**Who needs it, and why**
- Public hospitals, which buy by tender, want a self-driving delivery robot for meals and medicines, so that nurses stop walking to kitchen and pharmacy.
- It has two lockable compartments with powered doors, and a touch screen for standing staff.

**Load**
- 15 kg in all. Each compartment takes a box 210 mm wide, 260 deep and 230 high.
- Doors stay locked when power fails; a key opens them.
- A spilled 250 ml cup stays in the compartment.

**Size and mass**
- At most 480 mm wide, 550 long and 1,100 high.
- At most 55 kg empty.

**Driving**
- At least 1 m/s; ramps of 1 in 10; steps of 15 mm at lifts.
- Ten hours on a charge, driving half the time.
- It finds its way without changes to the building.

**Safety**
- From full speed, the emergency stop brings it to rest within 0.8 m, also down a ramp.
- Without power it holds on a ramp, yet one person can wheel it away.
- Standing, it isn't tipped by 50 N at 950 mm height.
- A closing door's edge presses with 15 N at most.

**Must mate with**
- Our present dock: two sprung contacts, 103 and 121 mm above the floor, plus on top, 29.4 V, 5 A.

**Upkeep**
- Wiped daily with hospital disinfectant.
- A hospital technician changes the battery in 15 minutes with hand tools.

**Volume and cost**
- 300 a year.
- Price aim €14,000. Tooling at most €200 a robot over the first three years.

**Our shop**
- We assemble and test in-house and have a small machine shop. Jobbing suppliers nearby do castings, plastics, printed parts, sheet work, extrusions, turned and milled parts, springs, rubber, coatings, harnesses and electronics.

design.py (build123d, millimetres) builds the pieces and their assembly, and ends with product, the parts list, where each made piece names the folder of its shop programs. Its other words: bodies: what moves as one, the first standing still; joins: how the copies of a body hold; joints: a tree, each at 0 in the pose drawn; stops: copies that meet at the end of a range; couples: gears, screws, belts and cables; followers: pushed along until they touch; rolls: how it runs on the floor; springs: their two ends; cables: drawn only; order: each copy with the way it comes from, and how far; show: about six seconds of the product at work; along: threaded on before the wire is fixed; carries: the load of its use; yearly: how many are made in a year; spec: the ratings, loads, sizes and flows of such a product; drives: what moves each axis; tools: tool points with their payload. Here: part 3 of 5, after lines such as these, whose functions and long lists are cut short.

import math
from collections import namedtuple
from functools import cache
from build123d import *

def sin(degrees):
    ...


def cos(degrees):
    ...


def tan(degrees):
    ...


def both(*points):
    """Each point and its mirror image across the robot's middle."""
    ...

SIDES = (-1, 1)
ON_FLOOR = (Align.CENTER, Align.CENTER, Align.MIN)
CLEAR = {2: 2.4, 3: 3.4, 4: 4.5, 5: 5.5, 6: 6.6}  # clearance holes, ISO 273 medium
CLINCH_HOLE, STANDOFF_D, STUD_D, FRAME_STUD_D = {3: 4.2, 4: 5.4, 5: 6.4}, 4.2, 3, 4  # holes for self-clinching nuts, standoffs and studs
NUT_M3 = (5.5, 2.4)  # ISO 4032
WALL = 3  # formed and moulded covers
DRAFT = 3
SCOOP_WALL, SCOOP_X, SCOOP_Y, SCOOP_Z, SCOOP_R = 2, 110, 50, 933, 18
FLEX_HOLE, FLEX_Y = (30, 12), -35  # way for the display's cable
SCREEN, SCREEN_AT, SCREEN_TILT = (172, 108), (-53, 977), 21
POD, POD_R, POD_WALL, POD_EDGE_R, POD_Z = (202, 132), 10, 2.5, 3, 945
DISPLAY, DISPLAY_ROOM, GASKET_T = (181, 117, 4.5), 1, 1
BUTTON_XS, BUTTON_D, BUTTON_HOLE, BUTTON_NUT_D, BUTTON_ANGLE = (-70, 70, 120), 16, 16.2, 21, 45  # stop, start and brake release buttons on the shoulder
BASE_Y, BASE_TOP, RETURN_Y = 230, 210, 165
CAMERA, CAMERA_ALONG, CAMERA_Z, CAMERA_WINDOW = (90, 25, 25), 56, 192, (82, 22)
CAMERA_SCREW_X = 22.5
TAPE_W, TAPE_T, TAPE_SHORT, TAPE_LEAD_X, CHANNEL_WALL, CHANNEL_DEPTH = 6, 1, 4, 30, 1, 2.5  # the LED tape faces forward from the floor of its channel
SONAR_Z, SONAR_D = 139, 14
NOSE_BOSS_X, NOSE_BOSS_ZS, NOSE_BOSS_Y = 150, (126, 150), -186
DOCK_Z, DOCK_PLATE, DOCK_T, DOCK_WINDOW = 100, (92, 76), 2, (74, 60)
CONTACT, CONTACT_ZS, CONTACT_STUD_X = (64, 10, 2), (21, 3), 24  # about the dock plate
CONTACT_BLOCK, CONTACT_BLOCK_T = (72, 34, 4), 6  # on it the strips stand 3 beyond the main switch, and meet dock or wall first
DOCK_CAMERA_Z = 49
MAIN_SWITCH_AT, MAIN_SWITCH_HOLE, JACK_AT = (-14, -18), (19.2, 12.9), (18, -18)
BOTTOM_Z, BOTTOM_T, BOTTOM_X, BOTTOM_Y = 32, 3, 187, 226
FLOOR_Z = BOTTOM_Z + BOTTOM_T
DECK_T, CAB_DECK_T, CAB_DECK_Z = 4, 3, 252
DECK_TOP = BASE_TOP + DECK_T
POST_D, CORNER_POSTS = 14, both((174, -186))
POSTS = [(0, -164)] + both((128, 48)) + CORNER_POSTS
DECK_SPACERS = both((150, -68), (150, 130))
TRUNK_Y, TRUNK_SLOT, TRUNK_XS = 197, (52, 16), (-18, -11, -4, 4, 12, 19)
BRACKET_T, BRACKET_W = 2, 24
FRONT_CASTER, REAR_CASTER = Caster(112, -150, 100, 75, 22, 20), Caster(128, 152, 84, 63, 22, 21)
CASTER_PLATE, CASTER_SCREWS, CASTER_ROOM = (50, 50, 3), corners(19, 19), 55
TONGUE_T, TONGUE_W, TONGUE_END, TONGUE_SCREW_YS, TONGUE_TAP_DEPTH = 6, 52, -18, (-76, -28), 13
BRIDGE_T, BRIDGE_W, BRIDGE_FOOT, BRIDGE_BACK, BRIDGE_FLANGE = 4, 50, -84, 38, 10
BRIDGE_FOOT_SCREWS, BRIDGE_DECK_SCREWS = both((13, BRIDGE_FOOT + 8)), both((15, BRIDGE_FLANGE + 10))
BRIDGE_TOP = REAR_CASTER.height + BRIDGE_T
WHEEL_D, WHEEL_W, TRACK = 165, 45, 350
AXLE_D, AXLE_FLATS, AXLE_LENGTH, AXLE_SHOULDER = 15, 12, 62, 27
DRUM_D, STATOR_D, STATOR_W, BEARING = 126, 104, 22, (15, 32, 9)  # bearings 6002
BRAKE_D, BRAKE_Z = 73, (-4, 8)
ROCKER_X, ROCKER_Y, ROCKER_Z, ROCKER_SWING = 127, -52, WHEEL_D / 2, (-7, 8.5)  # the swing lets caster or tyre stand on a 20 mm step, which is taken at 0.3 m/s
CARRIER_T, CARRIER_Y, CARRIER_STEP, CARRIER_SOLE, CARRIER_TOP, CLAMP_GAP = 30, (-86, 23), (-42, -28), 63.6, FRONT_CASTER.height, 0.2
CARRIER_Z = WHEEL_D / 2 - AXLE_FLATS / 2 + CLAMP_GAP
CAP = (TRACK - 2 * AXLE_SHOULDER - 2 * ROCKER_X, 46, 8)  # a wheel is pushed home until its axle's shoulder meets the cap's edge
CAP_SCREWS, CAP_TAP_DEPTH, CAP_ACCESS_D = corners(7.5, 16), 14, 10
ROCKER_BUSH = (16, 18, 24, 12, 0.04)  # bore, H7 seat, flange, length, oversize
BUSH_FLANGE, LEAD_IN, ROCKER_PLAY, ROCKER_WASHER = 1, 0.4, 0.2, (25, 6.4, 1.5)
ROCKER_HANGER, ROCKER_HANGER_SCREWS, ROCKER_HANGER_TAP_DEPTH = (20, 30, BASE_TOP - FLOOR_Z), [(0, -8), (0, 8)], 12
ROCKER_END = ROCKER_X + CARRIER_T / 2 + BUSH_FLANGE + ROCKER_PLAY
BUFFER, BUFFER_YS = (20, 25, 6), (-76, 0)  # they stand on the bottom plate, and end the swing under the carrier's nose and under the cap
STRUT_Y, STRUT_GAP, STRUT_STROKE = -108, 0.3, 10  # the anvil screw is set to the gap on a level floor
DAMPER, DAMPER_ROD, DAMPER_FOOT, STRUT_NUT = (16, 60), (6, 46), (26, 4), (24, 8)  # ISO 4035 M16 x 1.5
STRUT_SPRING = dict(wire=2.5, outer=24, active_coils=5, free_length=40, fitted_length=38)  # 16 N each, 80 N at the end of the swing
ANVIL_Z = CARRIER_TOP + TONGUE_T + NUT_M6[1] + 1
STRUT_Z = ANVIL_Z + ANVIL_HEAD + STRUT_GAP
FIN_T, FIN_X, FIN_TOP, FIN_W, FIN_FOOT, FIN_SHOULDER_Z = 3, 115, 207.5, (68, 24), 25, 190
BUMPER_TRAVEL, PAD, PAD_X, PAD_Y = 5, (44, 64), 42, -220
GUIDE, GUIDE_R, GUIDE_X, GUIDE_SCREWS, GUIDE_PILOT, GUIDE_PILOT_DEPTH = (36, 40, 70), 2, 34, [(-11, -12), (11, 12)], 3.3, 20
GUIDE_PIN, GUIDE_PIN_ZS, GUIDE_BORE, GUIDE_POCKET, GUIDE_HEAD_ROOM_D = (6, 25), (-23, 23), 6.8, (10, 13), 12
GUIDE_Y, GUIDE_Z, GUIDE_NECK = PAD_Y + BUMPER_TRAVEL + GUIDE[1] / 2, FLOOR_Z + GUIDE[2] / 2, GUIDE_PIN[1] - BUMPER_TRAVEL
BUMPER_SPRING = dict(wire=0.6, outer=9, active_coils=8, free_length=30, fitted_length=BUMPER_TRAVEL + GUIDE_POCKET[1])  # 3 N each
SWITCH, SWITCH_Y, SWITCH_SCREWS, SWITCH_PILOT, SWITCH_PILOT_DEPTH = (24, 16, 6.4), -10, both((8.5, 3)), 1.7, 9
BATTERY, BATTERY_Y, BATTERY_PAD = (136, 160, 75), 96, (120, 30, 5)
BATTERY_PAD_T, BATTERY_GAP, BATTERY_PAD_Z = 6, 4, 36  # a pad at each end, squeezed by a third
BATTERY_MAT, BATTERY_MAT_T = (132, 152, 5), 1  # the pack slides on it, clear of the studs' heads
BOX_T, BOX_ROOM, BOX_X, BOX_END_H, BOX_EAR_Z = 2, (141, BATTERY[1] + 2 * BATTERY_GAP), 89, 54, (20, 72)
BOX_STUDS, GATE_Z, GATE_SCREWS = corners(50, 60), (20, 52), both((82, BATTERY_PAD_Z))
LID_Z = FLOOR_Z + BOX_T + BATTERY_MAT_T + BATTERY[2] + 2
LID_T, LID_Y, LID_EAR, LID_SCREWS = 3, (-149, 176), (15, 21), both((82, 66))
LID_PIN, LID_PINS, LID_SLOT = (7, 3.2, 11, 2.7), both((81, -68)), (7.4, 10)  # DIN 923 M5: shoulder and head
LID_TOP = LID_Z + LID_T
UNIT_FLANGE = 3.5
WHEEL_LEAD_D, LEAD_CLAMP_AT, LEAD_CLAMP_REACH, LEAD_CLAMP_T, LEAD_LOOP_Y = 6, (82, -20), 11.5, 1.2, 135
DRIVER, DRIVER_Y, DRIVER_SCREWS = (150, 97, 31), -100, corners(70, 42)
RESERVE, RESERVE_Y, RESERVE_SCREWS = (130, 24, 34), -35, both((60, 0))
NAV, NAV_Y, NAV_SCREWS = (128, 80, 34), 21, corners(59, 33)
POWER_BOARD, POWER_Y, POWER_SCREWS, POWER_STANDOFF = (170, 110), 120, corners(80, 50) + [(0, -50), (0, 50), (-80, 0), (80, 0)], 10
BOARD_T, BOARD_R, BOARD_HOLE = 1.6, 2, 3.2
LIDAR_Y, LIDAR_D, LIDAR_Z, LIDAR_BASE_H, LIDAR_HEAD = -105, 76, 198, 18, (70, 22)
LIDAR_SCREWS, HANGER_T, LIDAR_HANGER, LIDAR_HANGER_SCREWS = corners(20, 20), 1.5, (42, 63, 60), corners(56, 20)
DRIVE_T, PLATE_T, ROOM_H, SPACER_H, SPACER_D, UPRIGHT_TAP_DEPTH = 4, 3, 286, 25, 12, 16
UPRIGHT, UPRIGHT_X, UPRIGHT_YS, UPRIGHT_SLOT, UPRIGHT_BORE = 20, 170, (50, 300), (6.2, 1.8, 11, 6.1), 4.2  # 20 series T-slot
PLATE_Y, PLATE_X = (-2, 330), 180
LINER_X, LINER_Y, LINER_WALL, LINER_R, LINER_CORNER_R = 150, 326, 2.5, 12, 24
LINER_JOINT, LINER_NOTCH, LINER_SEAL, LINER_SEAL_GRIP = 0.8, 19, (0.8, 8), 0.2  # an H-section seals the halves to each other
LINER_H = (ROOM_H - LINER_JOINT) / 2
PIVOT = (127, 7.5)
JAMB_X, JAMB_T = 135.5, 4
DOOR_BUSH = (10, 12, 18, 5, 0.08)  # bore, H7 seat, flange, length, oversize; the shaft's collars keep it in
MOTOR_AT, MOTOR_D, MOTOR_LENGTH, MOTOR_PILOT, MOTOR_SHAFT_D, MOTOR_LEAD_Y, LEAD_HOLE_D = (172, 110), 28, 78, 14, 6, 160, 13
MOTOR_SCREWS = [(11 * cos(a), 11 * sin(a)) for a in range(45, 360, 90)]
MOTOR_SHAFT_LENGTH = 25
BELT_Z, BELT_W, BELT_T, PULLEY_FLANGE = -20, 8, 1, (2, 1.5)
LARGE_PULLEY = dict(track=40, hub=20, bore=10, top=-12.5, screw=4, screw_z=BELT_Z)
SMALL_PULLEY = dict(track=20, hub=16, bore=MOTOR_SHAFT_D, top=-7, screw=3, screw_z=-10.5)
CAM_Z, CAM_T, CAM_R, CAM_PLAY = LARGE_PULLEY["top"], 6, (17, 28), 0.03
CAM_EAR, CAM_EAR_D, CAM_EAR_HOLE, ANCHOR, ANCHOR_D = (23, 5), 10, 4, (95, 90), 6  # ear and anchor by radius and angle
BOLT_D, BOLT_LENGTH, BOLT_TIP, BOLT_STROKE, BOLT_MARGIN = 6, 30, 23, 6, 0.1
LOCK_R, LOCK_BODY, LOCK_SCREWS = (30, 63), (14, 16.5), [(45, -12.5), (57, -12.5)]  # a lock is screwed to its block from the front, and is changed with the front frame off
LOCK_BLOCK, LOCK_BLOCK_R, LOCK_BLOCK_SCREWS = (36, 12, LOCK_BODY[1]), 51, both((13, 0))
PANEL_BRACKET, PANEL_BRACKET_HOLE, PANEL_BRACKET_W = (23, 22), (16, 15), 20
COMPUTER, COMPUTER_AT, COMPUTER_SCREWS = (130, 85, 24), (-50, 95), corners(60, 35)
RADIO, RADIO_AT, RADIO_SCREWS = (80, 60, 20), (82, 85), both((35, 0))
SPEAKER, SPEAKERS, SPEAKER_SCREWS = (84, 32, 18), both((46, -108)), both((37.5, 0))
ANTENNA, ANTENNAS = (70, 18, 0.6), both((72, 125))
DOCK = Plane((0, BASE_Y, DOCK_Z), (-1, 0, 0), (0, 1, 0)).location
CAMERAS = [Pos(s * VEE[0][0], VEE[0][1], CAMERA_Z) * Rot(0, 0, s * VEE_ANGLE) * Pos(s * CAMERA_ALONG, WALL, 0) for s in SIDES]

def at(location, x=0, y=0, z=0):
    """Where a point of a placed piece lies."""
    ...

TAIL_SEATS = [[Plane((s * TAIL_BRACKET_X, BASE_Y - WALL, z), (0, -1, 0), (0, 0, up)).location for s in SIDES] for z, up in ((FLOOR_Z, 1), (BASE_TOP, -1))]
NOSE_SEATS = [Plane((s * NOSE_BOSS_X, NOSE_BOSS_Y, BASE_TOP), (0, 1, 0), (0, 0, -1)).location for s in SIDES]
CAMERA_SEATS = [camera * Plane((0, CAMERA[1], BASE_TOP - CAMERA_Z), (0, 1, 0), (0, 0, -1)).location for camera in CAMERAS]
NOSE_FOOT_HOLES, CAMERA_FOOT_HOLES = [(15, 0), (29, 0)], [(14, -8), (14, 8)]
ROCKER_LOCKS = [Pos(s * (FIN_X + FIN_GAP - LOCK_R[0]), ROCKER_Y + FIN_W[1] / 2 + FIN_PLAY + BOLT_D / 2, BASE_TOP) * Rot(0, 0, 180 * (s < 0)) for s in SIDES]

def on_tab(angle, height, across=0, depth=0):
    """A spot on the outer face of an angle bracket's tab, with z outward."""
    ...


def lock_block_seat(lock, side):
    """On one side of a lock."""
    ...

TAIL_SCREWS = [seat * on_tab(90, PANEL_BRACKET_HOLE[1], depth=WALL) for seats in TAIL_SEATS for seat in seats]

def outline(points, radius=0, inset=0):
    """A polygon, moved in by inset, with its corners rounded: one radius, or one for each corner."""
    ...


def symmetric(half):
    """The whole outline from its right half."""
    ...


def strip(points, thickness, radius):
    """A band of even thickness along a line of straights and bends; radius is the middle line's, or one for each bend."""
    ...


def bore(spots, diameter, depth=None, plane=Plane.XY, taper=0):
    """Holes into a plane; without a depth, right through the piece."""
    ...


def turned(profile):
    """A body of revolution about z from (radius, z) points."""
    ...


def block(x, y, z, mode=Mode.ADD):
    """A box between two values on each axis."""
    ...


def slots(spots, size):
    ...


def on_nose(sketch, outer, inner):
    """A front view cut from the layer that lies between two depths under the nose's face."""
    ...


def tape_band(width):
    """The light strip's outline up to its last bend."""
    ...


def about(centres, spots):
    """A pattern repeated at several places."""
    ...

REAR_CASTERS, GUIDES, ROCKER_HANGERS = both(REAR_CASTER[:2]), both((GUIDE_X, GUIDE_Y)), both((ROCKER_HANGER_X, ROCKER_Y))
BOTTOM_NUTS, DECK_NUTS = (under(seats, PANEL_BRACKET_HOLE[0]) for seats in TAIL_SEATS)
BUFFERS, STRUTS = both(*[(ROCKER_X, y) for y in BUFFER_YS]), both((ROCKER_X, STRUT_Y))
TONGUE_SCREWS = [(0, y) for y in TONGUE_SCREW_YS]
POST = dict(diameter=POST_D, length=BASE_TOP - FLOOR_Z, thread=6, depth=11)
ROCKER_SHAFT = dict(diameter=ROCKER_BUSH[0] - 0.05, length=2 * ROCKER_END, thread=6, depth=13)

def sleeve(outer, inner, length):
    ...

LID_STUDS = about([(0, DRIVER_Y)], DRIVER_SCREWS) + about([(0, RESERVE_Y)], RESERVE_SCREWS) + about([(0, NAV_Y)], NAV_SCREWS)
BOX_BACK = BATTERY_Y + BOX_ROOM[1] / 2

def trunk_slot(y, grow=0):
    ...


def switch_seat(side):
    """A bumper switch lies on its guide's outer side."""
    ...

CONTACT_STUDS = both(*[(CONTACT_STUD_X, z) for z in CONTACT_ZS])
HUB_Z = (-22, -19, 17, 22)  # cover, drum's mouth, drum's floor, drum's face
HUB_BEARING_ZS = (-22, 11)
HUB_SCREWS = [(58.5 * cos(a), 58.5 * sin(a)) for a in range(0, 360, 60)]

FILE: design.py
def make_hub_stator():
    """The hollow axle with its flats, the spider, and 27 wound teeth."""
    r, half, ring = AXLE_D / 2, STATOR_W / 2, BRAKE_D / 2 + 0.5
    with BuildPart() as stator:
        turned([(3.5, -AXLE_LENGTH), (r - 0.5, -AXLE_LENGTH), (r, 0.5 - AXLE_LENGTH), (r, -13), (10, -13), (10, BRAKE_Z[0] - 3), (ring, BRAKE_Z[0] - 3), (ring, -half),
                (ring + 4, -half), (ring + 4, half), (ring, half), (ring, BRAKE_Z[0]), (10, BRAKE_Z[0]), (10, 11), (r, 11), (r, 20), (0, 20), (0, -6), (3.5, -6)])
        with PolarLocations(44.5, 27):
            Box(10, 7, STATOR_W + 7)
        with PolarLocations(STATOR_D / 2 - 1.7, 27):
            Box(3, 9.6, STATOR_W)
        for s in SIDES:
            block((-r, r), sorted((s * AXLE_FLATS / 2, s * 2 * r)), (-AXLE_LENGTH, -AXLE_SHOULDER), Mode.SUBTRACT)
    return stator.part


def make_hub_encoder():
    with BuildPart() as encoder:
        turned([(10, -11), (28, -11), (28, -9.4), (10, -9.4)])
    return encoder.part


def make_hub_brake():
    """Coil, springs and armature, inside the stator. Without current the springs press the armature on the disc."""
    (low, high), r = BRAKE_Z, BRAKE_D / 2
    with BuildPart() as brake:
        turned([(10, low), (r, low), (r, high - 2.8), (r - 1, high - 2.8), (r - 1, high - 2.5), (r, high - 2.5), (r, high), (10, high)])
    return brake.part


def make_brake_disc():
    lining, seat = BRAKE_Z[1] + 0.2, BEARING[1] / 2
    with BuildPart() as disc:
        turned([(seat, lining), (BRAKE_D / 2 - 0.5, lining), (BRAKE_D / 2 - 0.5, lining + 2), (seat + 4, lining + 2), (seat + 4, HUB_BEARING_ZS[1]), (seat, HUB_BEARING_ZS[1])])
    return disc.part


def make_hub_drum():
    """The rotor: a drum lined with 30 magnets."""
    r, seat, (_, mouth, floor, face) = DRUM_D / 2, BEARING[1] / 2, HUB_Z
    with BuildPart() as drum:
        turned([(0, face - 1.5), (seat - 2, face - 1.5), (seat - 2, 20), (seat, 20), (seat, 11), (seat + 4, 11), (seat + 6, floor), (55.5, floor), (55.5, mouth), (r, mouth),
                (r, face - 1), (r - 6, face - 1), (r - 9, face - 2.5), (26, face - 2.5), (22, face + 0.5), (0, face + 0.5)])
        with PolarLocations(54.2, 30):
            Box(3.2, 10, STATOR_W + 2)
        bore(HUB_SCREWS, 4, 8, Plane.XY.offset(mouth + 8))
    return drum.part


def make_hub_cover():
    seat, (outer, mouth, _, _) = BEARING[1] / 2, HUB_Z
    with BuildPart() as cover:
        turned([(seat - 3, outer - 1.5), (seat + 5, outer - 1.5), (seat + 7, outer), (DRUM_D / 2 - 0.2, outer), (DRUM_D / 2 - 0.2, mouth), (seat + 6, mouth), (seat + 4, -13), (seat, -13), (seat, outer), (seat - 3, outer)])
        bore(HUB_SCREWS, CLEAR[4])
    return cover.part


def make_hub_bearing_inner():
    return sleeve(20, BEARING[0], BEARING[2])


def make_hub_bearing_outer():
    return sleeve(BEARING[1], 20.4, BEARING[2])


def make_tyre():
    r, half = WHEEL_D / 2, WHEEL_W / 2
    with BuildPart() as tyre:
        revolve(Plane.XZ * outline([(DRUM_D / 2, -half), (r, -half), (r, half), (DRUM_D / 2, half)], [0, 9, 9, 0]), Axis.Z)
        for z in (-8, 8):
            with Locations((0, 0, z)):
                Torus(r, 1.5, mode=Mode.SUBTRACT)
    return tyre.part


def make_caster_plate():
    with BuildPart() as plate:
        with BuildSketch():
            RectangleRounded(*CASTER_PLATE[:2], 5)
        extrude(amount=-CASTER_PLATE[2])
        turned([(0, -3), (18, -3), (17, -7), (4, -7), (4, -10.2), (7, -10.2), (7, -12), (0, -12)])
        bore(CASTER_SCREWS, CLEAR[5])
    return plate.part


def caster_axle(caster):
    return caster.trail, caster.diameter / 2 - caster.height


def make_caster_fork(caster):
    (y, z), inside = caster_axle(caster), caster.width / 2 + 1
    with BuildPart() as fork:
        turned([(4.05, -7), (18, -7), (18, -10), (4.05, -10)])
        cheek = outline([(-11, -9), (11, -9), (y + 12, z - 8), (y - 8, z - 8)], [0, 0, 7, 7])
        for x in (-inside - 2, inside):
            extrude(Plane.YZ.offset(x) * cheek, amount=2)
        with Locations((0, y, z)):
            Cylinder(3, 2 * inside + 2, rotation=(0, 90, 0))
            with Locations(*both((inside - 0.4, 0, 0))):
                Cylinder(6, 1, rotation=(0, 90, 0))
    return fork.part


def make_caster_wheel(caster):
    r, half = caster.diameter / 2, caster.width / 2
    section = [(3.05, -half), (9, -half), (12, -4), (r - 10.5, -4), (r - 8.5, -half), (r, -half)]
    radii = [0, 0, 0, 0, 0, 6]
    with BuildPart() as wheel:
        revolve(Plane.XZ * outline(section + [(a, -b) for a, b in section[::-1]], radii + radii[::-1]), Axis.Z)
    return wheel.part


def flanged_bush(sizes):
    inner, seat, flange, length, oversize = sizes
    outer = seat + oversize
    with BuildPart() as bush:
        turned([(inner / 2, BUSH_FLANGE - 0.5), (inner / 2 + 0.5, BUSH_FLANGE), (flange / 2, BUSH_FLANGE), (flange / 2, 0), (outer / 2, 0), (outer / 2, BUSH_FLANGE + 0.4 - length),
                (outer / 2 - 0.3, BUSH_FLANGE - length), (inner / 2, BUSH_FLANGE - length)])
    return bush.part


def make_rocker_bush():
    return flanged_bush(ROCKER_BUSH)


def make_rocker_buffer():
    diameter, height, rounding = BUFFER
    with BuildPart() as buffer:
        Cylinder(diameter / 2, height, align=ON_FLOOR)
        fillet(buffer.edges().sort_by(Axis.Z)[-1], rounding)
        bore([(0, 0)], 6, 6, Plane.XY.offset(6))
    return buffer.part

def make_damper():
    """A threaded body that hangs under z = 0."""
    (diameter, length), room = DAMPER, STRUT_Z + DAMPER_ROD[1] + STRUT_STROKE - BASE_TOP
    with BuildPart() as body:
        Cylinder(diameter / 2, length, align=(Align.CENTER, Align.CENTER, Align.MAX))
        chamfer(body.edges().filter_by(GeomType.CIRCLE), 0.8)
        bore([(0, 0)], 6, 10)
        bore([(0, 0)], DAMPER_ROD[0] + 0.1, length, Plane.XY.offset(room))
    return body.part


def make_damper_rod():
    """Its foot seats and centres the spring."""
    (rod, length), (foot, thick), spigot = DAMPER_ROD, DAMPER_FOOT, STRUT_SPRING["outer"] / 2 - STRUT_SPRING["wire"] - 0.3
    with BuildPart() as piston:
        turned([(0, 0), (foot / 2, 0), (foot / 2, thick), (spigot, thick), (spigot, thick + 4), (rod / 2, thick + 4), (rod / 2, length), (0, length)])
    return piston.part


def make_door_bush():
    return flanged_bush(DOOR_BUSH)


def make_battery():
    with BuildPart() as battery:
        Box(*BATTERY, align=ON_FLOOR)
        fillet(battery.edges(), 4)
    return battery.part


def boxed_unit(size, screws, ear):
    """A case on a flange that stands out at both ends."""
    with BuildPart(mode=Mode.PRIVATE) as unit:
        with BuildSketch():
            RectangleRounded(*size[:2], 3)
        extrude(amount=UNIT_FLANGE)
        with BuildSketch():
            RectangleRounded(size[0] - 2 * ear, size[1], 2)
        extrude(amount=size[2])
        bore(screws, CLEAR[3])
    return unit.part


def finned_unit(size, screws, sockets):
    """A case with cooling fins in the middle of its top and sockets (x, y, length, width) along its edges."""
    with BuildPart() as unit:
        add(boxed_unit((*size[:2], size[2] - 7), screws, 10))
        with Locations((0, 0, size[2] - 7)):
            with GridLocations(7, 0, int(size[0] - 60) // 7, 1):
                Box(2.5, size[1] - 44, 7, align=ON_FLOOR)
            for x, y, length, width in sockets:
                with Locations((x, y)):
                    Box(length, width, 5, align=ON_FLOOR)
    return unit.part


DRIVER_SOCKETS = {"left": (-57, 10, 10, 44), "right": (57, 10, 10, 44), "supply": (-22, 41, 16, 9), "can": (24, 41, 14, 8), "stop": (2, 41, 9, 6), "brakes": (-42, 41, 11, 6)}
NAV_SOCKETS = {"lidar": (0, -33, 11, 7), "left camera": (-40, -33, 11, 7), "right camera": (40, -33, 11, 7), "can": (24, -33, 11, 7), "sonar": (-13, -33, 9, 6),
               "left switch": (-48, -12, 7, 9), "right switch": (48, -12, 7, 9), "supply": (44, 33, 14, 8), "ethernet": (5, 32, 16, 12),
               "sense": (25, 33, 13, 6), "dock camera": (-30, 33, 11, 7)}
COMPUTER_SOCKETS = {"display": (40, -35, 16, 7), "left speaker": (-36, -35, 9, 6), "right speaker": (16, -35, 9, 6), "radio": (49, -10, 7, 12),
                    "supply": (46, 35, 10, 8), "ethernet": (28, 34, 16, 12), "start": (-20, 35, 9, 6)}
RADIO_SOCKETS = {"computer": (-22, -22, 8, 10), "left antenna": (-18, 23, 6, 6), "right antenna": (18, 23, 6, 6)}


def make_motor_driver():
    return finned_unit(DRIVER, DRIVER_SCREWS, DRIVER_SOCKETS.values())


def make_reserve_battery():
    return boxed_unit(RESERVE, RESERVE_SCREWS, 10)


def make_navigation_computer():
    return finned_unit(NAV, NAV_SCREWS, NAV_SOCKETS.values())


def make_head_computer():
    return finned_unit(COMPUTER, COMPUTER_SCREWS, COMPUTER_SOCKETS.values())


def make_radio():
    return finned_unit(RADIO, RADIO_SCREWS, RADIO_SOCKETS.values())


def make_antenna():
    with BuildPart() as antenna:
        Box(*ANTENNA, align=ON_FLOOR)
    return antenna.part


def make_speaker():
    with BuildPart() as speaker:
        add(boxed_unit(SPEAKER, SPEAKER_SCREWS, 9))
        extrude(Plane.XY.offset(SPEAKER[2]) * slots([(0, 0)], (48, 24)), amount=-3, taper=45, mode=Mode.SUBTRACT)
    return speaker.part


def make_lidar_base():
    with BuildPart() as base:
        turned([(0, 0), (LIDAR_D / 2, 0), (LIDAR_D / 2, LIDAR_BASE_H - 2), (LIDAR_D / 2 - 2, LIDAR_BASE_H), (8, LIDAR_BASE_H), (8, LIDAR_BASE_H + 10), (0, LIDAR_BASE_H + 10)])
        bore(LIDAR_SCREWS, 3, 6, Plane.XY.offset(6))
    return base.part


def make_lidar_head():
    (diameter, height), low = LIDAR_HEAD, LIDAR_BASE_H
    with BuildPart() as head:
        turned([(8.05, low), (12, low), (12, low + 1), (diameter / 2, low + 1), (diameter / 2 - 1, low + height - 2), (diameter / 2 - 4, low + height), (0, low + height), (0, low + 10.2), (8.05, low + 10.2)])
        bore(both((11, low + 12)), 11, 8, Plane.XZ.offset(diameter / 2))
    return head.part


def make_depth_camera():
    """Its front lies at y = 0, and the glass stands out of it into the nose's window."""
    with BuildPart() as camera:
        with BuildSketch(Plane.XZ):
            RectangleRounded(CAMERA[0], CAMERA[2], 6)
        extrude(amount=-CAMERA[1])
        with BuildSketch(Plane.XZ):
            RectangleRounded(CAMERA_WINDOW[0], CAMERA_WINDOW[1] - 1, 6)
        extrude(amount=2)
        bore([(-26, 0), (26, 0)], 9, 0.6, Plane.XZ.offset(2))
        bore([(-9, 0), (9, 0)], 6, 0.6, Plane.XZ.offset(2))
        bore(both((CAMERA_SCREW_X, 0)), 3, 6, Plane.XZ.offset(6 - CAMERA[1]))
    return camera.part


def make_range_sensor():
    r = SONAR_D / 2 - 0.1
    with BuildPart() as sensor:
        turned([(0, 0.8), (5, 0.8), (5, 1.2), (8, 1.2), (8.5, 0), (r, 0), (r, -WALL - 0.1), (r + 0.5, -WALL - 0.1), (r, -WALL - 4), (r, -17), (r - 1, -18), (0, -18)])
    return sensor.part


def make_led_tape():
    with BuildPart() as tape:
        add(on_nose(tape_band(TAPE_W), WALL + CHANNEL_DEPTH - TAPE_T, WALL + CHANNEL_DEPTH))
    return tape.part


def make_display():
    with BuildPart() as display:
        Box(*SCREEN, POD_WALL + GASKET_T, align=(Align.CENTER, Align.CENTER, Align.MAX))
        with Locations((0, 0, -POD_WALL - GASKET_T)):
            Box(*DISPLAY, align=(Align.CENTER, Align.CENTER, Align.MAX))
    return display.part


def make_bumper_switch():
    with BuildPart() as switch:
        Box(*SWITCH, align=ON_FLOOR)
        bore([(0, SWITCH[2] / 2)], 4.1, 11, Plane.XZ.offset(SWITCH[1] / 2))
        bore(SWITCH_SCREWS, CLEAR[2])
    return switch.part


def make_bumper_plunger():
    with BuildPart() as plunger:
        Cylinder(2, 12, align=ON_FLOOR)
        chamfer(plunger.edges().filter_by(GeomType.CIRCLE), 0.5)
    return plunger.part


def make_gearmotor():
    with BuildPart() as motor:
        r, seat, pilot = MOTOR_D / 2, MOTOR_SHAFT_D / 2 + 0.05, MOTOR_PILOT / 2
        turned([(seat, 10), (seat, -2), (pilot, -2), (pilot, 0), (r, 0), (r, 38), (r - 0.3, 38), (r - 0.3, MOTOR_LENGTH), (0, MOTOR_LENGTH), (0, 10)])
        bore(MOTOR_SCREWS, 3, 6, Plane.XY.offset(6))
    return motor.part


def make_gearmotor_shaft():
    r, end = MOTOR_SHAFT_D / 2, -MOTOR_SHAFT_LENGTH
    with BuildPart() as shaft:
        turned([(0, 10), (r, 10), (r, end + 0.4), (r - 0.4, end), (0, end)])
        block((-r, r), (r - 0.5, r), (end, -6), Mode.SUBTRACT)
    return shaft.part


BELT_SPAN = math.dist(PIVOT, MOTOR_AT)
BELT_ANGLE = math.degrees(math.atan2(MOTOR_AT[1] - PIVOT[1], MOTOR_AT[0] - PIVOT[0]))


def make_door_belt():
    def loop(grow):
        large, small = LARGE_PULLEY["track"] / 2 + grow, SMALL_PULLEY["track"] / 2 + grow
        a = math.degrees(math.acos((large - small) / BELT_SPAN))
        on_large, on_small = [(large * cos(a), s * large * sin(a)) for s in SIDES], [(BELT_SPAN + small * cos(a), s * small * sin(a)) for s in SIDES]
        with BuildSketch(mode=Mode.PRIVATE) as sketch:
            with BuildLine():
                ThreePointArc(on_large[1], (-large, 0), on_large[0])
                Line(on_large[0], on_small[0])
                ThreePointArc(on_small[0], (BELT_SPAN + small, 0), on_small[1])
                Line(on_small[1], on_large[1])
            make_face()
        return sketch.sketch

    with BuildPart() as belt:
        extrude(loop(BELT_T) - loop(0), amount=BELT_W / 2, both=True)
    return belt.part


BOLT_Z = CAM_Z + CAM_T / 2 + DRIVE_T


def make_spring_anchor():
    """A post that hangs under z = 0, with a groove for the hook."""
    r = ANCHOR_D / 2
    with BuildPart() as post:
        turned([(0, DRIVE_T - 0.5), (2, DRIVE_T - 0.5), (2, 0), (r, 0), (r, BOLT_Z + 0.8), (r - 1, BOLT_Z + 0.8), (r - 1, BOLT_Z - 0.8), (r, BOLT_Z - 0.8), (r, BOLT_Z - 4), (0, BOLT_Z - 4)])
        key_socket(2.5, BOLT_Z - 1.5, 2.5)
    return post.part


def make_solenoid_lock():
    nose, tail = LOCK_R
    with BuildPart() as lock:
        block((nose, tail), (-LOCK_BODY[0] / 2, LOCK_BODY[0] / 2), (-LOCK_BODY[1], 0))
        bore([(0, BOLT_Z)], BOLT_D + 0.1, BOLT_TIP + BOLT_LENGTH + BOLT_STROKE - nose, Plane.YZ.offset(BOLT_TIP + BOLT_LENGTH + BOLT_STROKE))
        bore(LOCK_SCREWS, CLEAR[3], plane=Plane.XZ)
    return lock.part


def make_lock_bolt():
    with BuildPart() as bolt:
        Cylinder(BOLT_D / 2, BOLT_LENGTH, align=ON_FLOOR)
        chamfer(bolt.edges().filter_by(GeomType.CIRCLE).sort_by(Axis.Z)[0], 0.5)
    return bolt.part


def make_stop_button():
    with BuildPart() as button:
        r = BUTTON_D / 2
        revolve(Plane.XZ * outline([(0, 19), (15, 17), (15, 10), (6, 10), (6, 5), (10.5, 4), (10.5, 0), (r, 0), (r, -14), (r - 0.5, -14), (r - 0.5, -30), (0, -30)], [0, 4] + [0] * 10), Axis.Z)
    return button.part


def make_start_button():
    with BuildPart() as button:
        r = BUTTON_D / 2
        turned([(0, 1.8), (6, 1.8), (6, 1.5), (8.5, 1.5), (9.5, 0), (r, 0), (r, -14), (r - 0.5, -14), (r - 0.5, -24), (0, -24)])
    return button.part


def make_release_lock():
    with BuildPart() as lock:
        r = BUTTON_D / 2
        turned([(0, 2), (8.5, 2), (10, 0), (r, 0), (r, -14), (r - 1, -14), (r - 1, -20), (0, -20)])
        block((-0.8, 0.8), (-4, 4), (-4, 2), Mode.SUBTRACT)
    return lock.part


def make_button_nut():
    with BuildPart() as nut:
        add(sleeve(BUTTON_NUT_D, BUTTON_D, 4))
    return nut.part


def make_main_switch():
    with BuildPart() as rocker:
        block((-9.5, 9.5), (-6.35, 6.35), (-11, 0))
        block((-3.9, 3.9), (-2.4, 2.4), (-17.1, -11))
        block((-10.5, 10.5), (-7.5, 7.5), (0, 2))
        extrude(Plane.XZ * outline([(-8.3, 2), (8.3, 2), (8.3, 5.1), (-8.3, 3)]), amount=5, both=True)
    return rocker.part


def make_charge_socket():
    with BuildPart() as jack:
        turned([(0, -13), (3.25, -13), (3.25, -8), (4, -8), (4, 0), (5, 0), (5, 2), (2.8, 2), (2.8, -7), (1, -7), (1, 1), (0, 1)])
    return jack.part


def round_grommet(hole, panel):
    r = hole / 2
    with BuildPart() as grommet:
        turned([(r - 1.5, -1), (r + 1.5, -1), (r + 1.5, 0), (r, 0), (r, panel), (r + 1.5, panel), (r + 1.5, panel + 1), (r - 1.5, panel + 1)])
    return grommet.part


def make_lead_clamp():
    """A P-clip: its screw hole is at the origin, and the lead runs along y."""
    r = WHEEL_LEAD_D / 2 + LEAD_CLAMP_T
    with BuildPart() as clamp:
        with BuildSketch(Plane.XZ):
            with Locations((-5, 0)):
                Rectangle(LEAD_CLAMP_REACH + 5, 2 * LEAD_CLAMP_T, align=Align.MIN)
            with Locations((LEAD_CLAMP_REACH, r)):
                Circle(r)
                Circle(WHEEL_LEAD_D / 2, mode=Mode.SUBTRACT)
        extrude(amount=4.75, both=True)
        bore([(0, 0)], CLEAR[3])
    return clamp.part


def oval_grommet(hole, panel, opening):
    with BuildPart() as grommet:
        extrude(slots([(0, 0)], hole), amount=panel)
        for z in (-1, panel):
            extrude(Plane.XY.offset(z) * slots([(0, 0)], [size + 3 for size in hole]), amount=1)
        extrude(opening, amount=10, both=True, mode=Mode.SUBTRACT)
    return grommet.part


def make_trunk_grommet():
    return oval_grommet(TRUNK_SLOT, PLATE_T, trunk_slot(0, -2))


def make_flex_grommet():
    """Slit to take the lead from the side, and tight round it."""
    return oval_grommet(FLEX_HOLE, WALL + SCOOP_WALL, slots([(0, 1)], (3.4, 3.2)))


def make_liner_seal():
    """An H-section round the three walls; its web lies at z = 0."""
    (lip, height), grow = LINER_SEAL, LINER_H * tan(DRAFT)
    x, y = LINER_X + grow - LINER_WALL / 2, LINER_Y + grow - LINER_WALL / 2
    front = PLATE_Y[0] + JAMB_T
    band = lambda width: strip([(-x, front), (-x, y), (x, y), (x, front)], width, LINER_CORNER_R + grow - LINER_WALL / 2)
    with BuildPart() as seal:
        extrude(band(LINER_WALL + 2 * lip), amount=height / 2, both=True)
        for s in SIDES:
            extrude(Plane.XY.offset(s * LINER_JOINT / 2) * band(LINER_WALL - LINER_SEAL_GRIP), amount=height, dir=(0, 0, s), mode=Mode.SUBTRACT)
    return seal.part


# ======== Fasteners
# Machine screws and set screws are bought with a nylon locking patch, which is not drawn


def shank(size, length):
    tip = 0.12 * size
    return [(size / 2, 0), (size / 2, tip - length), (size / 2 - tip, -length), (0, -length)]


def key_socket(across, top, depth):
    with BuildSketch(Plane.XY.offset(top), mode=Mode.PRIVATE) as socket:
        RegularPolygon(across / 2, 6, major_radius=False)
    extrude(Plane.XY.offset(top) * socket.sketch_local, amount=-depth, mode=Mode.SUBTRACT)


def make_button_screw(size, length):
    """ISO 7380."""
    across, height, key = {3: (5.7, 1.65, 2), 4: (7.6, 2.2, 2.5), 5: (9.5, 2.75, 3), 6: (10.5, 3.3, 4)}[size]
    with BuildPart() as screw:
        with BuildSketch(Plane.XZ):
            with BuildLine():
                Polyline((across / 2, 0.15 * height), (across / 2, 0), *shank(size, length), (0, height), (0.21 * across, height))
                RadiusArc((0.21 * across, height), (across / 2, 0.15 * height), 0.55 * across)
            make_face()
        revolve(axis=Axis.Z)
        key_socket(key, height, 0.6 * height)
    return screw.part


def make_cap_screw(size, length):
    """ISO 4762."""
    across, key = {3: (5.5, 2.5), 5: (8.5, 4)}[size]
    with BuildPart() as screw:
        turned([(0, size), (across / 2 - 0.1 * size, size), (across / 2, 0.9 * size), (across / 2, 0), *shank(size, length)])
        key_socket(key, size, 0.55 * size)
    return screw.part


def make_set_screw(size, length):
    """ISO 4026."""
    with BuildPart() as screw:
        turned([(0, 0), *shank(size, length)])
        key_socket(size / 2, 0, min(0.4 * length, 0.6 * size))
    return screw.part


def make_tapping_screw(size, length):
    r, height = 0.95 * size, 0.83 * size
    with BuildPart() as screw:
        turned([(0, height), (0.65 * r, height), (r, 0.55 * height), (r, 0), (size / 2, 0), (size / 2, 0.8 * size - length), (0.1 * size, -length), (0, -length)])
        with Locations((0, 0, height)):
            for turn in (0, 90):
                Box(r, 0.2 * size, height, rotation=(0, 0, turn), mode=Mode.SUBTRACT)
    return screw.part


def make_shoulder_screw():
    """ISO 7379, 6 mm shoulder with an M5 end."""
    r, length = GUIDE_PIN[0] / 2, GUIDE_PIN[1]
    with BuildPart() as screw:
        turned([(0, 4.5), (4.6, 4.5), (5, 4.1), (5, 0), (r, 0), (r, -length), *[(a, z - length) for a, z in shank(5, 9.5)]])
        key_socket(3, 4.5, 2.5)
    return screw.part


def make_lid_pin():
    """DIN 923, with an M5 end."""
    shoulder, length, head, height = LID_PIN
    with BuildPart() as screw:
        turned([(0, length + height), (head / 2 - 0.4, length + height), (head / 2, length + height - 0.4), (head / 2, length), (shoulder / 2, length), (shoulder / 2, 0), *shank(5, 7)])
        block((-0.6, 0.6), (-head, head), (length + height / 2, length + height), Mode.SUBTRACT)
    return screw.part


def make_nut(size, across, height):
    with BuildPart() as nut:
        with BuildSketch():
            RegularPolygon(across / 2, 6, major_radius=False)
        extrude(amount=height)
        edge = 0.06 * across
        revolve(Plane.XZ * outline([(size / 2, 0), (across / 2, 0), (0.6 * across, edge), (0.6 * across, height - edge), (across / 2, height), (size / 2, height)]), Axis.Z, mode=Mode.INTERSECT)
    return nut.part


def make_lock_nut(size):
    """ISO 10511."""
    across, hexagon, height = {3: (*NUT_M3, 4), 4: (7, 3.2, 5), 5: (8, 4.7, 6.2)}[size]
    with BuildPart() as nut:
        add(make_nut(size, across, hexagon))
        turned([(size / 2, hexagon), (0.47 * across, hexagon), (0.47 * across, height - 0.4), (0.4 * across, height), (size / 2, height)])
    return nut.part


def make_clinch_nut(size):
    across, height = {3: (6.3, 1.5), 4: (7.9, 2), 5: (8.7, 2)}[size]
    neck = CLINCH_HOLE[size] / 2
    with BuildPart() as nut:
        turned([(size / 2, -0.9), (neck, -0.9), (neck, 0), (across / 2, 0), (across / 2, height), (size / 2, height)])
    return nut.part


def make_stud(size, length):
    with BuildPart() as stud:
        turned([(0, 0), *[(r, -z) for r, z in shank(size, length)]])
    return stud.part


def make_standoff(length):
    return sleeve(STANDOFF_D, 3, length)


def make_slot_nut():
    """For a 6 mm T-slot; z = 0 is the upright's face."""
    opening, lip, wide, _ = UPRIGHT_SLOT
    with BuildPart() as nut:
        section = [(opening / 2 - 0.2, -0.5), (opening / 2 - 0.2, -lip), (wide / 2 - 0.6, -lip), (wide / 2 - 0.6, -lip - 1.3), (wide / 2 - 2.5, -5)]
        extrude(Plane.XZ * outline(symmetric(section)), amount=5, both=True)
        bore([(0, 0)], 5)
    return nut.part


# ======== Where each copy lies

PLACES = {}
FLIP, TO_BACK, OVER = Rot(180, 0, 0), Rot(-90, 0, 0), Rot(0, 180, 0)  # z down; z toward +y; right made left
UP, DOWN, FORE, AFT = (0, 0, 1), (0, 0, -1), (0, -1, 0), (0, 1, 0)


def place(piece, *locations):
    """Books copies of a piece, and gives their names."""
    booked = PLACES.setdefault(piece, [])
    booked += locations
    return [f"{piece}-{n + 1}" for n in range(len(booked) - len(locations), len(booked))]


def where(copy):
    piece, _, number = copy.rpartition("-")
    return PLACES[piece][int(number) - 1]


def on(spots, z, turn=Location(), frame=Location()):
    return [frame * Pos(x, y, z) * turn for x, y in spots]


def foot_screws(piece, seats, holes, z, turn=Location()):
    return place(piece, *[seat * Pos(x, y, z) * turn for seat in seats for x, y in holes])


def put(copies, way, travel):
    return [{"put": list(copies), "from": list(way), "travel": travel}]


def axis_of(location):
    return tuple(round(v, 4) for v in Plane(location).z_dir)


def fit(copies, travel=25, sense=1):
    """Steps for copies that come in along their own z, as screws do."""
    ways = dict.fromkeys(axis_of(where(copy)) for copy in copies)
    return [step for way in ways for step in put([c for c in copies if axis_of(where(c)) == way], [sense * v for v in way], travel)]


def group(name, steps, way, travel):
    return [{"group": name, "steps": steps}] + put(["@" + name], way, travel)


def first(copies):
    return [{"put": list(copies)}]


def join(kind, copies, hosts):
    """Joins each copy to its host; one host serves them all."""
    return [[copy, hosts[i * len(hosts) // len(copies)], kind] for i, copy in enumerate(copies)]


def grommets(piece, seats, plate):
    rings = place(piece, *seats)
    JOINS.extend(join("snap", rings, plate))
    return fit(rings, 10)


def pressed(piece, sheet, seats, sense=1):
    """Steps that press self-clinching hardware into a sheet, at seats given in the sheet's own frame."""
    hardware = place(piece, *[where(sheet[0]) * seat for seat in seats])
    JOINS.extend(join("press", hardware, sheet))
    return fit(hardware, 20 if sense < 0 else 6, sense)


def nuts(size, sheet, over=(), z=0, beneath=(), low=0):
    """Clinch nuts on a sheet's top face at z and on its underside at low."""
    return pressed(f"Clinch nut M{size}", sheet, on(over, z) + on(beneath, low, FLIP))


def studs(sheet, spots):
    return pressed("Stud M3x12", sheet, on(spots, 0), -1)


def with_nuts(piece, seats, size, nut_seats, way, travel):
    """Brackets that each get their clinch nuts before they go in."""
    return [step for copy in place(piece, *seats) for step in group(copy.lower(), first([copy]) + pressed(f"Clinch nut M{size}", [copy], nut_seats), way, travel)]


def in_tab(angle, height=PANEL_BRACKET_HOLE[1]):
    return [on_tab(angle, height, depth=-BRACKET_T) * FLIP]


def hinge(name, on_body, point, axis, **more):
    return {"name": name, "type": "hinge", "on": on_body, "moves": name, "at": list(point), "axis": list(axis), **more}


def slide(name, point, axis, travel, **more):
    return {"name": name, "type": "slide", "on": "frame", "moves": name, "at": list(point), "axis": list(axis), "range": list(travel), **more}


def solenoid_lock(name, pieces, seat, side):
    """Steps for a lock and its block under a plate, with the joint and drive of its bolt."""
    lock, bolt = place(pieces[0], seat), place(pieces[1], seat * Pos(BOLT_TIP, 0, BOLT_Z) * Rot(0, 90, 0))
    block_seat = lock_block_seat(seat, side)
    BODIES[name] = bolt
    JOINTS.append(slide(name, at(where(bolt[0])), axis_of(where(bolt[0])), (0, BOLT_STROKE)))
    DRIVES.append({"joint": name, "by": lock + bolt, "rated": 1, "peak": 4, "speed": 80})
    steps = put(place("Lock block", block_seat), DOWN, 20) + fit(foot_screws("Screw M4x20", [block_seat], LOCK_BLOCK_SCREWS, -LOCK_BLOCK[2], FLIP)) + put(lock + bolt, DOWN, 20)
    return steps + fit(place("Cap screw M3x25", *[seat * Pos(r, -side * LOCK_BODY[0] / 2, z) * Rot(side * 90, 0, 0) for r, z in LOCK_SCREWS]), 30)


ORDER, JOINS, JOINTS, STOPS, SPRINGS, COUPLES, FOLLOWERS, DRIVES, ROLLING = ([] for _ in range(9))
BODIES = {"frame": []}
HAND = {-1: "left", 1: "right"}
STOREY = ("lower", "upper")


def caster(name, sizes, seat, on_body, prefix):
    """A swivel caster with its joints; gives the copies that are fast to what carries it, and the steps that fit it."""
    plate, fork = place(f"{prefix} plate", seat), place(f"{prefix} fork", seat)
    roller = place(f"{prefix} wheel", seat * Pos(0, *caster_axle(sizes)) * Rot(0, 90, 0))
    screws = place("Screw M5x10", *on(CASTER_SCREWS, -CASTER_PLATE[2], FLIP, seat))
    BODIES.update({name: fork, name + " wheel": roller})
    JOINTS.extend([hinge(name, on_body, at(seat), UP), hinge(name + " wheel", name, at(seat, 0, *caster_axle(sizes)), (1, 0, 0))])
    ROLLING.append([name + " wheel", roller[0]])
    return plate + screws, put(plate + fork + roller, DOWN, 110) + fit(screws, 12)


# ---- Bottom plate and rear casters
bottom_plate = place("Bottom plate", Pos(0, 0, BOTTOM_Z))
ORDER += first(bottom_plate) + nuts(4, bottom_plate, beneath=BOTTOM_NUTS)
for s, spot in zip(SIDES, REAR_CASTERS):
    name, bridge = f"rear {HAND[s]} caster", place("Caster bridge", Pos(*spot, FLOOR_Z))
    steps = first(bridge) + nuts(5, bridge, BRIDGE_FOOT_SCREWS, BRIDGE_T, BRIDGE_DECK_SCREWS, BASE_TOP - FLOOR_Z - BRIDGE_T) + nuts(5, bridge, CASTER_SCREWS, BRIDGE_TOP - FLOOR_Z)
    ORDER += group(name, steps + caster(name, REAR_CASTER, Pos(*spot, REAR_CASTER.height), "frame", "Caster")[1], UP, 100)
ORDER += fit(place("Screw M5x10", *on(about(REAR_CASTERS, BRIDGE_FOOT_SCREWS), BOTTOM_Z, FLIP)))

# ---- Bumper
guide_seats = on(GUIDES, GUIDE_Z)
guides = place("Bumper guide", *guide_seats)
switch_seats = [seat * switch_seat(s) for s, seat in zip(SIDES, guide_seats)]
switches = place("Bumper switch", *switch_seats)
plungers = place("Bumper plunger", *on(both((GUIDE_X + (GUIDE[0] + SWITCH[2]) / 2, PAD_Y)), GUIDE_Z, TO_BACK))
bumper, backing = place("Bumper", Location()), place("Bumper plate", Location())
pads = place("Bumper pad", *[Pos(*spot, GUIDE_Z) * turn for spot, turn in zip(both((PAD_X, PAD_Y)), (OVER, Location()))])
pin_seats = [Pos(x, PAD_Y, GUIDE_Z + z) * TO_BACK for x, y in GUIDES for z in GUIDE_PIN_ZS]
pins, coils = place("Shoulder screw", *[seat * Pos(0, 0, GUIDE_PIN[1]) for seat in pin_seats]), place("Bumper spring", *pin_seats)
for s, guide, seat, *switch in zip(SIDES, guides, switch_seats, switches, plungers):
    steps = first([guide]) + put(switch, (s, 0, 0), 20) + fit(foot_screws("Tapping screw 2.2x13", [seat], SWITCH_SCREWS, SWITCH[2]))
    ORDER += group(f"{HAND[s]} bumper guide", steps, UP, 30)
ORDER += fit(place("Tapping screw 4.2x19", *on(about(GUIDES, GUIDE_SCREWS), BOTTOM_Z, FLIP)))
ORDER += put(coils, FORE, 25) + group("bumper", first(bumper) + put(backing, AFT, 80) + put(pads, AFT, 60), FORE, 80) + fit(pins, 60)
JOINS += join("glue", backing, bumper) + join("glue", pads, backing)
BODIES["bumper"] = bumper + backing + pads + pins
for s, plunger, pad in zip(SIDES, plungers, pads):
    BODIES[f"{HAND[s]} plunger"] = [plunger]
    JOINTS.append(slide(f"{HAND[s]} plunger", at(where(plunger)), AFT, (0, BUMPER_TRAVEL + 1)))
    FOLLOWERS.append({"joint": f"{HAND[s]} plunger", "between": [plunger, pad], "toward": -1})
JOINTS.append(slide("bumper", (0, PAD_Y + GUIDE_PIN[1], GUIDE_Z), AFT, (0, BUMPER_TRAVEL)))
STOPS += [{"joint": "bumper", "at": 0, "between": [pins[0], guides[0]]}, {"joint": "bumper", "at": BUMPER_TRAVEL, "between": [pads[0], guides[0]]}]
SPRINGS += [{"copy": c, "from": ["bumper", list(at(seat))], "to": ["frame", list(at(seat, z=BUMPER_SPRING["fitted_length"]))]} for c, seat in zip(coils, pin_seats)]

# ---- Rockers, each with a drive wheel and a front caster, on one shaft that keeps the wheels parallel
OUTWARD = {s: Rot(0, s * 90, 0) for s in SIDES}
rocker_shaft = place("Rocker shaft", Pos(-ROCKER_END, ROCKER_Y, ROCKER_Z) * OUTWARD[1])
ROCKERS, STRUT_STEPS = first(rocker_shaft), []
for s, hanger_spot, strut_spot in zip(SIDES, ROCKER_HANGERS, STRUTS):
    name, rocking, strut = f"{HAND[s]} wheel", f"{HAND[s]} suspension", f"{HAND[s]} strut"
    hub = Plane((s * TRACK / 2, 0, WHEEL_D / 2), (0, s, 0), (s, 0, 0)).location
    stator, encoder = place("Hub stator", hub), place("Hub encoder", hub) + place("Hub brake", hub)
    inner, outer = (place(f"Hub bearing {ring} ring", *[hub * Pos(0, 0, z) for z in HUB_BEARING_ZS]) for ring in ("inner", "outer"))
    rotor = place("Hub drum", hub) + place("Hub cover", hub) + place("Tyre", hub) + place("Brake disc", hub) + place("Hub screw", *on(HUB_SCREWS, HUB_Z[0], FLIP, hub))
    seat, pivot = Pos(s * ROCKER_X, 0, 0), (s * ROCKER_X, ROCKER_Y, ROCKER_Z)
    carrier, cap = place("Wheel carrier", seat), place("Clamp cap", seat * Pos(0, 0, CARRIER_Z - CLAMP_GAP - CAP[2]))
    bushes = place("Rocker bush", *[Pos(pivot) * OUTWARD[e] * Pos(0, 0, CARRIER_T / 2) for e in SIDES])
    buffers = place("Rocker buffer", *on([(0, y) for y in BUFFER_YS], FLOOR_Z, frame=seat))
    screws = place("Cap screw M5x20", *on(CAP_SCREWS, CARRIER_Z - CLAMP_GAP - CAP[2], FLIP, seat))
    tongue = place("Caster tongue", seat * Pos(0, 0, CARRIER_TOP + TONGUE_T / 2) * (OVER if s < 0 else Location()) * Pos(0, 0, -TONGUE_T / 2))
    fin = place("Rocker fin", seat * Pos(0, ROCKER_Y, CARRIER_TOP + TONGUE_T) * Rot(0, 0, 180 * (s < 0)))
    tongue_screws = place("Screw M6x20", *on(TONGUE_SCREWS, CARRIER_TOP + TONGUE_T + FIN_T, frame=seat))
    anvil, anvil_nut = place("Screw M6x16", Pos(*strut_spot, ANVIL_Z)), place("Nut M6", Pos(*strut_spot, CARRIER_TOP + TONGUE_T))
    JOINTS += [hinge(rocking, "frame", pivot, (-1, 0, 0), range=list(ROCKER_SWING), after={f"{HAND[s]} rocker bolt": BOLT_STROKE}), hinge(name, rocking, at(hub), (1, 0, 0))]
    caster_plate, caster_steps = caster(f"front {HAND[s]} caster", FRONT_CASTER, Pos(s * FRONT_CASTER.x, FRONT_CASTER.y, FRONT_CASTER.height), rocking, "Front caster")
    steps = first(carrier) + fit(bushes, 15) + put(tongue, UP, 20) + put(fin, UP, 20) + fit(tongue_screws) + group(f"{HAND[s]} anvil", first(anvil) + put(anvil_nut, DOWN, 20), UP, 20) + caster_steps
    shaft_end = Pos(0, ROCKER_Y, ROCKER_Z) * OUTWARD[s] * Pos(0, 0, ROCKER_END)
    ROCKERS += put(place("Rocker hanger", Pos(*hanger_spot, FLOOR_Z)), (s, 0, 0), 60)
    ROCKERS += fit(place("Set screw M5x8", Pos(*hanger_spot, ROCKER_Z) * Rot(90, 0, 0) * Pos(0, 0, ROCKER_SHAFT["diameter"] / 2 + 8)), 12) + group(f"{HAND[s]} rocker", steps, (s, 0, 0), 40)
    ROCKERS += fit(place("Rocker washer", shaft_end), 10) + fit(place("Screw M6x12", shaft_end * Pos(0, 0, ROCKER_WASHER[2])))
    ROCKERS += put(stator + encoder + inner + outer + rotor, (s, 0, 0), 45) + put(cap, DOWN, 20) + fit(screws)
    ORDER += put(buffers, UP, 20)
    JOINS += join("press", bushes, carrier)
    BODIES |= {rocking: carrier + cap + bushes + screws + tongue + fin + tongue_screws + anvil + anvil_nut + caster_plate + stator + encoder + inner, name: rotor + outer}
    # A wheel drops below the floor's level only in a dip, or when a step lifts the others.
    STOPS += [{"joint": rocking, "at": swing, "between": pair} for swing, pair in zip(ROCKER_SWING, ([carrier[0], buffers[0]], [cap[0], buffers[1]]))]
    DRIVES.append({"joint": name, "by": stator + rotor[:1], "rated": 5, "peak": 12, "speed": 840, "brake": True})
    ROLLING.append([name, rotor[2]])
    spring_seat, spring_top = (Pos(*strut_spot, STRUT_Z + DAMPER_FOOT[1] + z) for z in (0, STRUT_SPRING["fitted_length"]))
    damper, rod, spring = place("Damper", Pos(*strut_spot, BASE_TOP)), place("Damper rod", Pos(*strut_spot, STRUT_Z)), place("Strut spring", spring_seat)
    seat_nuts = [step for z in (0, STRUT_NUT[1]) for step in fit(place("Nut M16x1.5", spring_top * Pos(0, 0, z)), 60)]  # jammed against each other
    STRUT_STEPS += group(strut, first(damper + rod) + put(spring, UP, 95) + seat_nuts, DOWN, 20)
    BODIES[strut] = rod
    JOINTS.append(slide(strut, at(spring_seat), UP, (0, STRUT_STROKE)))
    FOLLOWERS.append({"joint": strut, "between": rod + anvil, "toward": -1})
    SPRINGS.append({"copy": spring[0], "from": [strut, list(at(spring_seat))], "to": ["frame", list(at(spring_top))]})
ORDER += fit(place("Screw M6x8", *on(BUFFERS, BOTTOM_Z, FLIP)))

ORDER += group("rockers", ROCKERS, UP, 120) + fit(place("Screw M6x12", *on(about(ROCKER_HANGERS, ROCKER_HANGER_SCREWS), BOTTOM_Z, FLIP)))

# ---- Battery box and posts
BOX, BOX_H = Pos(0, BATTERY_Y, FLOOR_Z), LID_Z - FLOOR_Z
BOX_ENDS = [BOX * Pos(0, e * BOX_ROOM[1] / 2, BATTERY_PAD_Z) * Rot(e * 90, 0, 0) for e in SIDES]
battery_box, foam = place("Battery box", BOX), place("Battery pad", *BOX_ENDS)
clamps = place("Lead clamp", *[BOX * Pos(*spot, BOX_H - BOX_T) * turn for spot, turn in zip(both(LEAD_CLAMP_AT), (OVER, FLIP))])
steps = first(battery_box) + pressed("Stud M3x10", battery_box, on(BOX_STUDS, BOX_T, FLIP) + on(both(LEAD_CLAMP_AT), BOX_H, FLIP), -1)
steps += pressed("Clinch nut M4", battery_box, [Pos(x, BOX_ROOM[1] / 2 - BOX_T, z) * Rot(90, 0, 0) for x, z in GATE_SCREWS + LID_SCREWS])
steps += fit(place("Lid pin", *on(LID_PINS, BOX_H, frame=BOX))) + fit(place("Nut M5", *on(LID_PINS, BOX_H - BOX_T, FLIP, BOX)), 10)
steps += put(clamps, DOWN, 12) + fit(place("Lock nut M3", *on(both(LEAD_CLAMP_AT), BOX_H - BOX_T - 2 * LEAD_CLAMP_T, FLIP, BOX)), 10)
mat = place("Battery mat", BOX * Pos(0, 0, BOX_T))
steps += put(mat, UP, 100) + put(foam[:1], AFT, 10)
ORDER += group("battery box", steps, UP, 100) + fit(place("Lock nut M3", *on(BOX_STUDS, -BOTTOM_T, FLIP, BOX)), 20)
posts, sleeves = place("Post", *on(POSTS, FLOOR_Z)), place("Post sleeve", *on(CORNER_POSTS, FLOOR_Z))
ORDER += put(posts, UP, 30) + fit(place("Screw M6x12", *on(POSTS, BOTTOM_Z, FLIP))) + put(sleeves, UP, POST["length"] + 5)
JOINS += join("press", sleeves, posts[-2:])

# ---- Sensor deck, with cameras, nose, lidar, rocker locks and struts
LIDAR = Pos(0, LIDAR_Y, LIDAR_Z)
FOOT_HOLE = [(PANEL_BRACKET_HOLE[0], 0)]
sensor_deck = place("Sensor deck", Pos(0, 0, BASE_TOP))
steps = first(sensor_deck) + nuts(4, sensor_deck, DECK_NUTS, DECK_T)
for s, camera, seat in zip(SIDES, CAMERAS, CAMERA_SEATS):
    screws = place("Screw M3x6", *[camera * Pos(e * CAMERA_SCREW_X, CAMERA[1] + BRACKET_T, 0) * TO_BACK for e in SIDES])
    mounted = first(place("Depth camera", camera)) + with_nuts("Camera bracket", [seat], 3, on(CAMERA_FOOT_HOLES, BRACKET_T), axis_of(camera * TO_BACK), 20) + fit(screws)
    steps += group(f"{HAND[s]} camera", mounted, DOWN, 40)
steps += fit(foot_screws("Screw M3x8", CAMERA_SEATS, CAMERA_FOOT_HOLES, -DECK_T, FLIP))
nose, diffuser, tape = place("Nose", Location()), place("Light strip", Location()), place("LED tape", Location())
channel = place("Light channel", Location())
sonar = place("Range sensor", Pos(0, -BASE_Y, SONAR_Z) * Rot(90, 0, 0))
screws = place("Tapping screw 3.5x13", *[Pos(s * NOSE_BOSS_X, NOSE_BOSS_Y + BRACKET_T, z) * TO_BACK for s in SIDES for z in NOSE_BOSS_ZS])
mounted = first(nose) + put(diffuser + sonar, FORE, 45) + group("light channel", first(channel) + put(tape, FORE, 40), AFT, 70)
mounted += with_nuts("Nose bracket", NOSE_SEATS, 4, on(NOSE_FOOT_HOLES, BRACKET_T), AFT, 30) + fit(screws)
steps += group("nose", mounted, FORE, 100) + fit(foot_screws("Screw M4x8", NOSE_SEATS, NOSE_FOOT_HOLES, -DECK_T, FLIP))
lidar = place("Lidar base", LIDAR) + place("Lidar head", LIDAR)
hanger = place("Lidar hanger", LIDAR)
mounted = first(hanger) + nuts(3, hanger, beneath=LIDAR_HANGER_SCREWS, low=BASE_TOP - LIDAR_Z - HANGER_T) + put(lidar, UP, 30) + fit(place("Screw M3x6", *on(LIDAR_SCREWS, -HANGER_T, FLIP, LIDAR)))
steps += grommets("Lidar grommet", [Pos(0, LIDAR_Y, BASE_TOP)], sensor_deck) + group("lidar", mounted, DOWN, 50) + fit(place("Screw M3x8", *on(about([(0, LIDAR_Y)], LIDAR_HANGER_SCREWS), DECK_TOP)))
steps += with_nuts("Rear bracket", TAIL_SEATS[1], 4, in_tab(90), DOWN, 20) + fit(foot_screws("Screw M4x8", TAIL_SEATS[1], FOOT_HOLE, BRACKET_T))
steps += put(place("Deck spacer", *on(DECK_SPACERS, DECK_TOP)), UP, 20) + fit(place("Screw M6x12", *on(DECK_SPACERS, BASE_TOP, FLIP)))
for s, seat in zip(SIDES, ROCKER_LOCKS):
    steps += solenoid_lock(f"{HAND[s]} rocker bolt", ("Rocker lock", "Rocker bolt"), seat, s)
steps += STRUT_STEPS + fit(place("Screw M6x12", *on(STRUTS, DECK_TOP)))
ORDER += with_nuts("Rear bracket", TAIL_SEATS[0], 4, in_tab(90), UP, 20) + fit(foot_screws("Screw M4x8", TAIL_SEATS[0], FOOT_HOLE, BRACKET_T))
ORDER += group("sensor deck", steps, UP, 110) + fit(place("Screw M6x12", *on(POSTS + about(ROCKER_HANGERS, ROCKER_HANGER_SCREWS), DECK_TOP)))
ORDER += fit(place("Screw M5x12", *on(about(REAR_CASTERS, BRIDGE_DECK_SCREWS), DECK_TOP)))
JOINS += join("glue", diffuser + channel, nose) + join("glue", tape, channel) + join("snap", sonar, nose)
BODIES["lidar"] = lidar[1:]
JOINTS.append(hinge("lidar", "frame", at(LIDAR, z=LIDAR_BASE_H), UP))
DRIVES.append({"joint": "lidar", "by": lidar, "rated": 0.01, "peak": 0.02, "speed": 3600})

# ---- The electronics slide in from the rear on the battery's lid
POWER = Pos(0, POWER_Y, LID_Z + POWER_STANDOFF)
lid = place("Battery lid", Pos(0, 0, LID_Z))
units = [copy for piece, y in (("Motor driver", DRIVER_Y), ("Reserve battery", RESERVE_Y), ("Navigation computer", NAV_Y)) for copy in place(piece, Pos(0, y, LID_TOP))]
steps = first(lid) + pressed("Standoff M3x10", lid, on(about([(0, POWER_Y)], POWER_SCREWS), 0), -1) + studs(lid, LID_STUDS) + put(units + place("Power board", POWER), UP, 40)
steps += fit(place("Lock nut M3", *on(LID_STUDS, LID_TOP + UNIT_FLANGE)) + place("Screw M3x6", *on(POWER_SCREWS, BOARD_T, frame=POWER)))
ORDER += group("electronics", steps, AFT, 390) + fit(place("Screw M4x8", *[Pos(x, BOX_BACK + LID_T, FLOOR_Z + z) * TO_BACK for x, z in LID_SCREWS]))

# ---- Battery. With the tail and the gate off, six screws in all, it is unplugged and draws out to the rear.
GATE = BOX * Pos(0, BOX_ROOM[1] / 2 + BOX_T, 0) * Rot(90, 0, 0)
gate = place("Battery gate", GATE)
ORDER += put(place("Battery", BOX * Pos(0, 0, BOX_T + BATTERY_MAT_T)), AFT, 300)
ORDER += [{"group": "battery gate", "steps": first(gate) + put(foam[1:], FORE, 10)}, {"put": ["@battery gate"], "path": [[0, 15, 0], [0, 0, 10], [0, 60, 0]]}]
ORDER += fit(place("Screw M4x8", *on(GATE_SCREWS, 0, FLIP, GATE)))
JOINS += join("glue", foam, battery_box + gate) + join("glue", mat, battery_box)

# ---- Tail with the charging contacts and the camera that finds the dock, and flanks
tail, dock = place("Tail", Location()), place("Dock plate", DOCK)
strips = place("Charging strip", *on([(0, z) for z in CONTACT_ZS], DOCK_T + CONTACT_BLOCK_T, frame=DOCK))
dock_camera = place("Dock camera", Pos(0, BASE_Y, DOCK_CAMERA_Z) * TO_BACK)
main_switch, jack = place("Main switch", DOCK * Pos(*MAIN_SWITCH_AT, DOCK_T)), place("Charge socket", DOCK * Pos(*JACK_AT, DOCK_T))
steps = first(tail) + put(dock + dock_camera, AFT, 25) + put(place("Contact block", DOCK * Pos(0, 0, DOCK_T)), AFT, 10)
for k, contact in enumerate(strips):
    steps += group(f"contact {k + 1}", first([contact]) + pressed("Stud M3x18", [contact], on(both((CONTACT_STUD_X, 0)), CONTACT[2], FLIP), -1), AFT, 20)
steps += put(main_switch + jack, AFT, 25) + fit(place("Nut M3", *on(CONTACT_STUDS, 0, FLIP, DOCK)) + place("Nut M8x1", DOCK * Pos(*JACK_AT) * FLIP), 15)
steps += fit(place("Lock nut M3", *on(CONTACT_STUDS, -NUT_M3[1], FLIP, DOCK)), 15)  # a lead's ring lug lies between the two nuts and is not drawn
ORDER += group("tail", steps, AFT, 80) + fit(place("Screw M4x8", *TAIL_SCREWS))
JOINS += join("glue", dock, tail) + join("snap", main_switch, dock) + join("snap", dock_camera, tail)
